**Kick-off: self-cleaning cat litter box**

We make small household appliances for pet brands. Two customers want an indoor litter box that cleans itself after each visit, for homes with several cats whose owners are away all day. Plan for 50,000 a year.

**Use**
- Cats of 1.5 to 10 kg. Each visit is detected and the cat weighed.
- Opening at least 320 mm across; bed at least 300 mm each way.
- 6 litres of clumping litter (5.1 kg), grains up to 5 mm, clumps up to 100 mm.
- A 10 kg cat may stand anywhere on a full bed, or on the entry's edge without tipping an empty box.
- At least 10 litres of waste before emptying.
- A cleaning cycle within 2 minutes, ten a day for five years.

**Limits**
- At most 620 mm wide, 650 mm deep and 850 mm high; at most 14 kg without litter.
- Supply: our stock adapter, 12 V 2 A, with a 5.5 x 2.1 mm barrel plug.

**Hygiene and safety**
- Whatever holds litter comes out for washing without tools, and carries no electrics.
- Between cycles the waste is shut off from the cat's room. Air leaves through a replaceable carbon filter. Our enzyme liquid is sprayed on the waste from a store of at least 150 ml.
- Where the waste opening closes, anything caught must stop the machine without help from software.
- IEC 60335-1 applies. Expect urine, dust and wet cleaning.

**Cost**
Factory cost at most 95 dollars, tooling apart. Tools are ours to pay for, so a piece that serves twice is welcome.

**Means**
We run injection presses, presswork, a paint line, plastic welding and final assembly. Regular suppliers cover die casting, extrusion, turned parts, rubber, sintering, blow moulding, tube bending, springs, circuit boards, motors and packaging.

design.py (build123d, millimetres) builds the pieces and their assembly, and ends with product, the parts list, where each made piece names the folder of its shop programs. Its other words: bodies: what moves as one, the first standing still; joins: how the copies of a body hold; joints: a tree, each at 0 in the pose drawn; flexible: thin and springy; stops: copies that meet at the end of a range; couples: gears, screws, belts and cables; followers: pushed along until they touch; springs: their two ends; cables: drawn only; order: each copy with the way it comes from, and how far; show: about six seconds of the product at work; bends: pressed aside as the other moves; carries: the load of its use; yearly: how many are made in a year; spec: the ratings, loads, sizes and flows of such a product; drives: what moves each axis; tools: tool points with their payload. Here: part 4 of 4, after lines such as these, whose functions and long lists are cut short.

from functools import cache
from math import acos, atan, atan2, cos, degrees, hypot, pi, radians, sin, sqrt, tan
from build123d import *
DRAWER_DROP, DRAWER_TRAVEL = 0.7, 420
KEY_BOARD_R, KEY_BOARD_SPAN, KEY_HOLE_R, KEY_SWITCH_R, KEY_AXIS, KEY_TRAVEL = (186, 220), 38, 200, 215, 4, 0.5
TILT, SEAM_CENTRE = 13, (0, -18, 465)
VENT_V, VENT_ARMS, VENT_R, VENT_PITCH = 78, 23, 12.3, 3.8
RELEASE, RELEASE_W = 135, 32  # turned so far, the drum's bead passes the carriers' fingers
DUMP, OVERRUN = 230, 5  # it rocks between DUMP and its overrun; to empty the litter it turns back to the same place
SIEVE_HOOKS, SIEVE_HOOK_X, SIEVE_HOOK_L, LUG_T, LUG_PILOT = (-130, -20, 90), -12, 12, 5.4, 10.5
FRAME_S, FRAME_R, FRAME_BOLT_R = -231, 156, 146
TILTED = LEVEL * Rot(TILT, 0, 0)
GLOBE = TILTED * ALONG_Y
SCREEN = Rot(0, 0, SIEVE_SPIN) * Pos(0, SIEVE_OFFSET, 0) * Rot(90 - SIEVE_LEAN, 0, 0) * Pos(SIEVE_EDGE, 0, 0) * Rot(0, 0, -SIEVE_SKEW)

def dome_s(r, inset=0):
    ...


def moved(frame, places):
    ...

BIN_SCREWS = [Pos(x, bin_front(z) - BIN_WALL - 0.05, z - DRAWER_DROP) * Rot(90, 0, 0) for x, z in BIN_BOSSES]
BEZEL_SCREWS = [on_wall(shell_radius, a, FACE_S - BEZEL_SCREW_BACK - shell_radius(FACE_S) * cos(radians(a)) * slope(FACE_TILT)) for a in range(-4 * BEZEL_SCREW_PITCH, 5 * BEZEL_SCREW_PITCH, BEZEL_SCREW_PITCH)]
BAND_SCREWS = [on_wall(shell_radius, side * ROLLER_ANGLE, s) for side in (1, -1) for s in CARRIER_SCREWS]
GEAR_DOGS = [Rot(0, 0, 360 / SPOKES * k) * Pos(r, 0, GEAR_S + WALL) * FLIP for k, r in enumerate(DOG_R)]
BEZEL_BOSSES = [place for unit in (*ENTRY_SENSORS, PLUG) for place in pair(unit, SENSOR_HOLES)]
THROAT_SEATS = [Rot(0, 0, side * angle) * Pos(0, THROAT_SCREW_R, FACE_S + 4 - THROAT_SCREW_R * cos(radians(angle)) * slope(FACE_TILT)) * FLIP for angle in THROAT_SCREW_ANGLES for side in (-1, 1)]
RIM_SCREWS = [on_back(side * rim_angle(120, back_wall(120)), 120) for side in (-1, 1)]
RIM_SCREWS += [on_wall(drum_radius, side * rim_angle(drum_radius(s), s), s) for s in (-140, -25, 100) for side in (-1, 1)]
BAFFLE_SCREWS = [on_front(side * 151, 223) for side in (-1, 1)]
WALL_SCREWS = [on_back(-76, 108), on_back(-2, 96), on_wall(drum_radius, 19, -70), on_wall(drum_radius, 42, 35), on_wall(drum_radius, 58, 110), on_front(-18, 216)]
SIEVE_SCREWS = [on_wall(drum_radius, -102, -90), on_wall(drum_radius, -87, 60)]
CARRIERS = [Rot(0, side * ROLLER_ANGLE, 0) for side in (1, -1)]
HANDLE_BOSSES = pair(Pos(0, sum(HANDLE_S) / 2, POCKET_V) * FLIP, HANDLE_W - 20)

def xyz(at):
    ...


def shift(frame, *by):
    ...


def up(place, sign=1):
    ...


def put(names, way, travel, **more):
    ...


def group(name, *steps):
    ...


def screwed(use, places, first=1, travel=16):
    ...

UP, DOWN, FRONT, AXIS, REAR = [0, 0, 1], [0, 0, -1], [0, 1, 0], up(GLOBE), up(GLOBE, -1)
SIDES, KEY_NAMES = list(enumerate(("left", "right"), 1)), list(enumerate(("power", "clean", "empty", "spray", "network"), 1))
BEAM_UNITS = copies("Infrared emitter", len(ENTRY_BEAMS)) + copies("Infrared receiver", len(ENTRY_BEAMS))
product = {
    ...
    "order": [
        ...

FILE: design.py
        group("drum", "Drum-1",
              put("Pocket wall-1", AXIS, 240), put("Drum front-1", AXIS, 180), *screwed("Wall", moved(GLOBE, WALL_SCREWS)),
              {"put": ["Mat-1"], "path": [shift(GLOBE, 0, 60, 0), shift(GLOBE, 0, 25, 40), shift(GLOBE, 0, 0, 400)]},  # mat, rims, baffle and sieve pass the mouth, so that the owner can renew them
              {"put": ["Baffle-1"], "path": [shift(GLOBE, 0, 130, -14), shift(GLOBE, 0, 0, 100)]}, *screwed("Baffle", moved(GLOBE, BAFFLE_SCREWS)),
              *[{"put": [rim], "path": [shift(GLOBE, side * 1.5, lift, 0), shift(GLOBE, -side * 45, 6, 0), shift(GLOBE, -side * 45, 15, 40), shift(GLOBE, 0, 0, 400)]} for rim, side, lift in (("Left rim-1", -1, 29), ("Right rim-1", 1, 42))],
              *screwed("Rim", moved(GLOBE, RIM_SCREWS)),
              *[{"put": [f"Seam strip-{k}"], "path": [shift(GLOBE, x, -10, 0), shift(GLOBE, 0, 0, 400)]} for k, x in ((1, 60), (2, -60))],
              {"put": ["Sieve-1"], "path": [shift(GLOBE * SCREEN, 0, 0, SIEVE_HOOK_L + 5), shift(GLOBE, 105, 25, -10), shift(GLOBE, 0, 0, 400)]}, *screwed("Sieve", moved(GLOBE, SIEVE_SCREWS)),
              put("@gear", REAR, 20), *screwed("Gear", moved(GLOBE, GEAR_DOGS), travel=60)),
        group("bezel", "Bezel-1",
              put([*BEAM_UNITS, "Hood plug-1"], REAR, 80), *screwed("Sensor", moved(GLOBE, BEZEL_BOSSES), travel=80),
              put("Throat-1", REAR, 80), *screwed("Throat", moved(GLOBE, THROAT_SEATS), travel=80), put("Felt ring-1", REAR, 20)),
        *[group(f"{side} carrier", f"Carrier-{k}", put(f"Roller-{k}", up(TILTED * CARRIERS[k - 1], -1), 30), put(f"Roller pin-{k}", AXIS, 40)) for k, side in SIDES],
        group("hood", "Band-1",
              put("Handle well-1", up(TILTED, -1), 30), put("Handle-1", up(TILTED), 30), *screwed("Handle", moved(TILTED, HANDLE_BOSSES)),
              put("@bezel", AXIS, 80), *screwed("Bezel", moved(GLOBE, BEZEL_SCREWS)),
              *[put(f"@{side} carrier", up(TILTED * CARRIERS[k - 1], -1), 60) for k, side in SIDES], *screwed("Carrier", moved(GLOBE, BAND_SCREWS)),
              put("@drum", REAR, 200, turn={"at": list(SEAM_CENTRE), "axis": AXIS, "angle": RELEASE})),
        put("@hood", AXIS, 460),
        group("cover", "Bin cover-1", put("Magnet-1", UP, 10)),
        group("drawer", "Bin-1", put("Grip panel-1", FRONT, 40), *screwed("Bin", BIN_SCREWS), put("@cover", UP, 20)),
        put("@drawer", FRONT, DRAWER_TRAVEL),
    ],
    "show": [
        {"move": {"clean key": KEY_TRAVEL}, "seconds": 0.2}, {"move": {"clean key": 0}, "seconds": 0.2},
        {"move": {"drum": DUMP + OVERRUN, "fan": 1440}, "seconds": 1.8}, {"move": {"drum": -40, "fan": 2880}, "seconds": 1.8}, {"move": {"drum": 0, "fan": 3240}, "seconds": 0.4},
        {"move": {"drawer": 240}, "seconds": 0.7}, {"move": {"drawer": 0}, "seconds": 0.6}, {"move": {"hood": 160}, "seconds": 0.7}, {"move": {"hood": 0}, "seconds": 0.6},
    ],
    "spec": {
        "size": [552, 583, 764], "grams": 12500, "volts": 12, "watts": 24,
        "flows": [{"of": "air", "in": xyz(GLOBE * Pos(0, VENT_V, FRAME_S + 2)), "out": xyz(GLOBE * Pos(0, VENT_V, dome_s(VENT_V) + 8))}],
    },
}
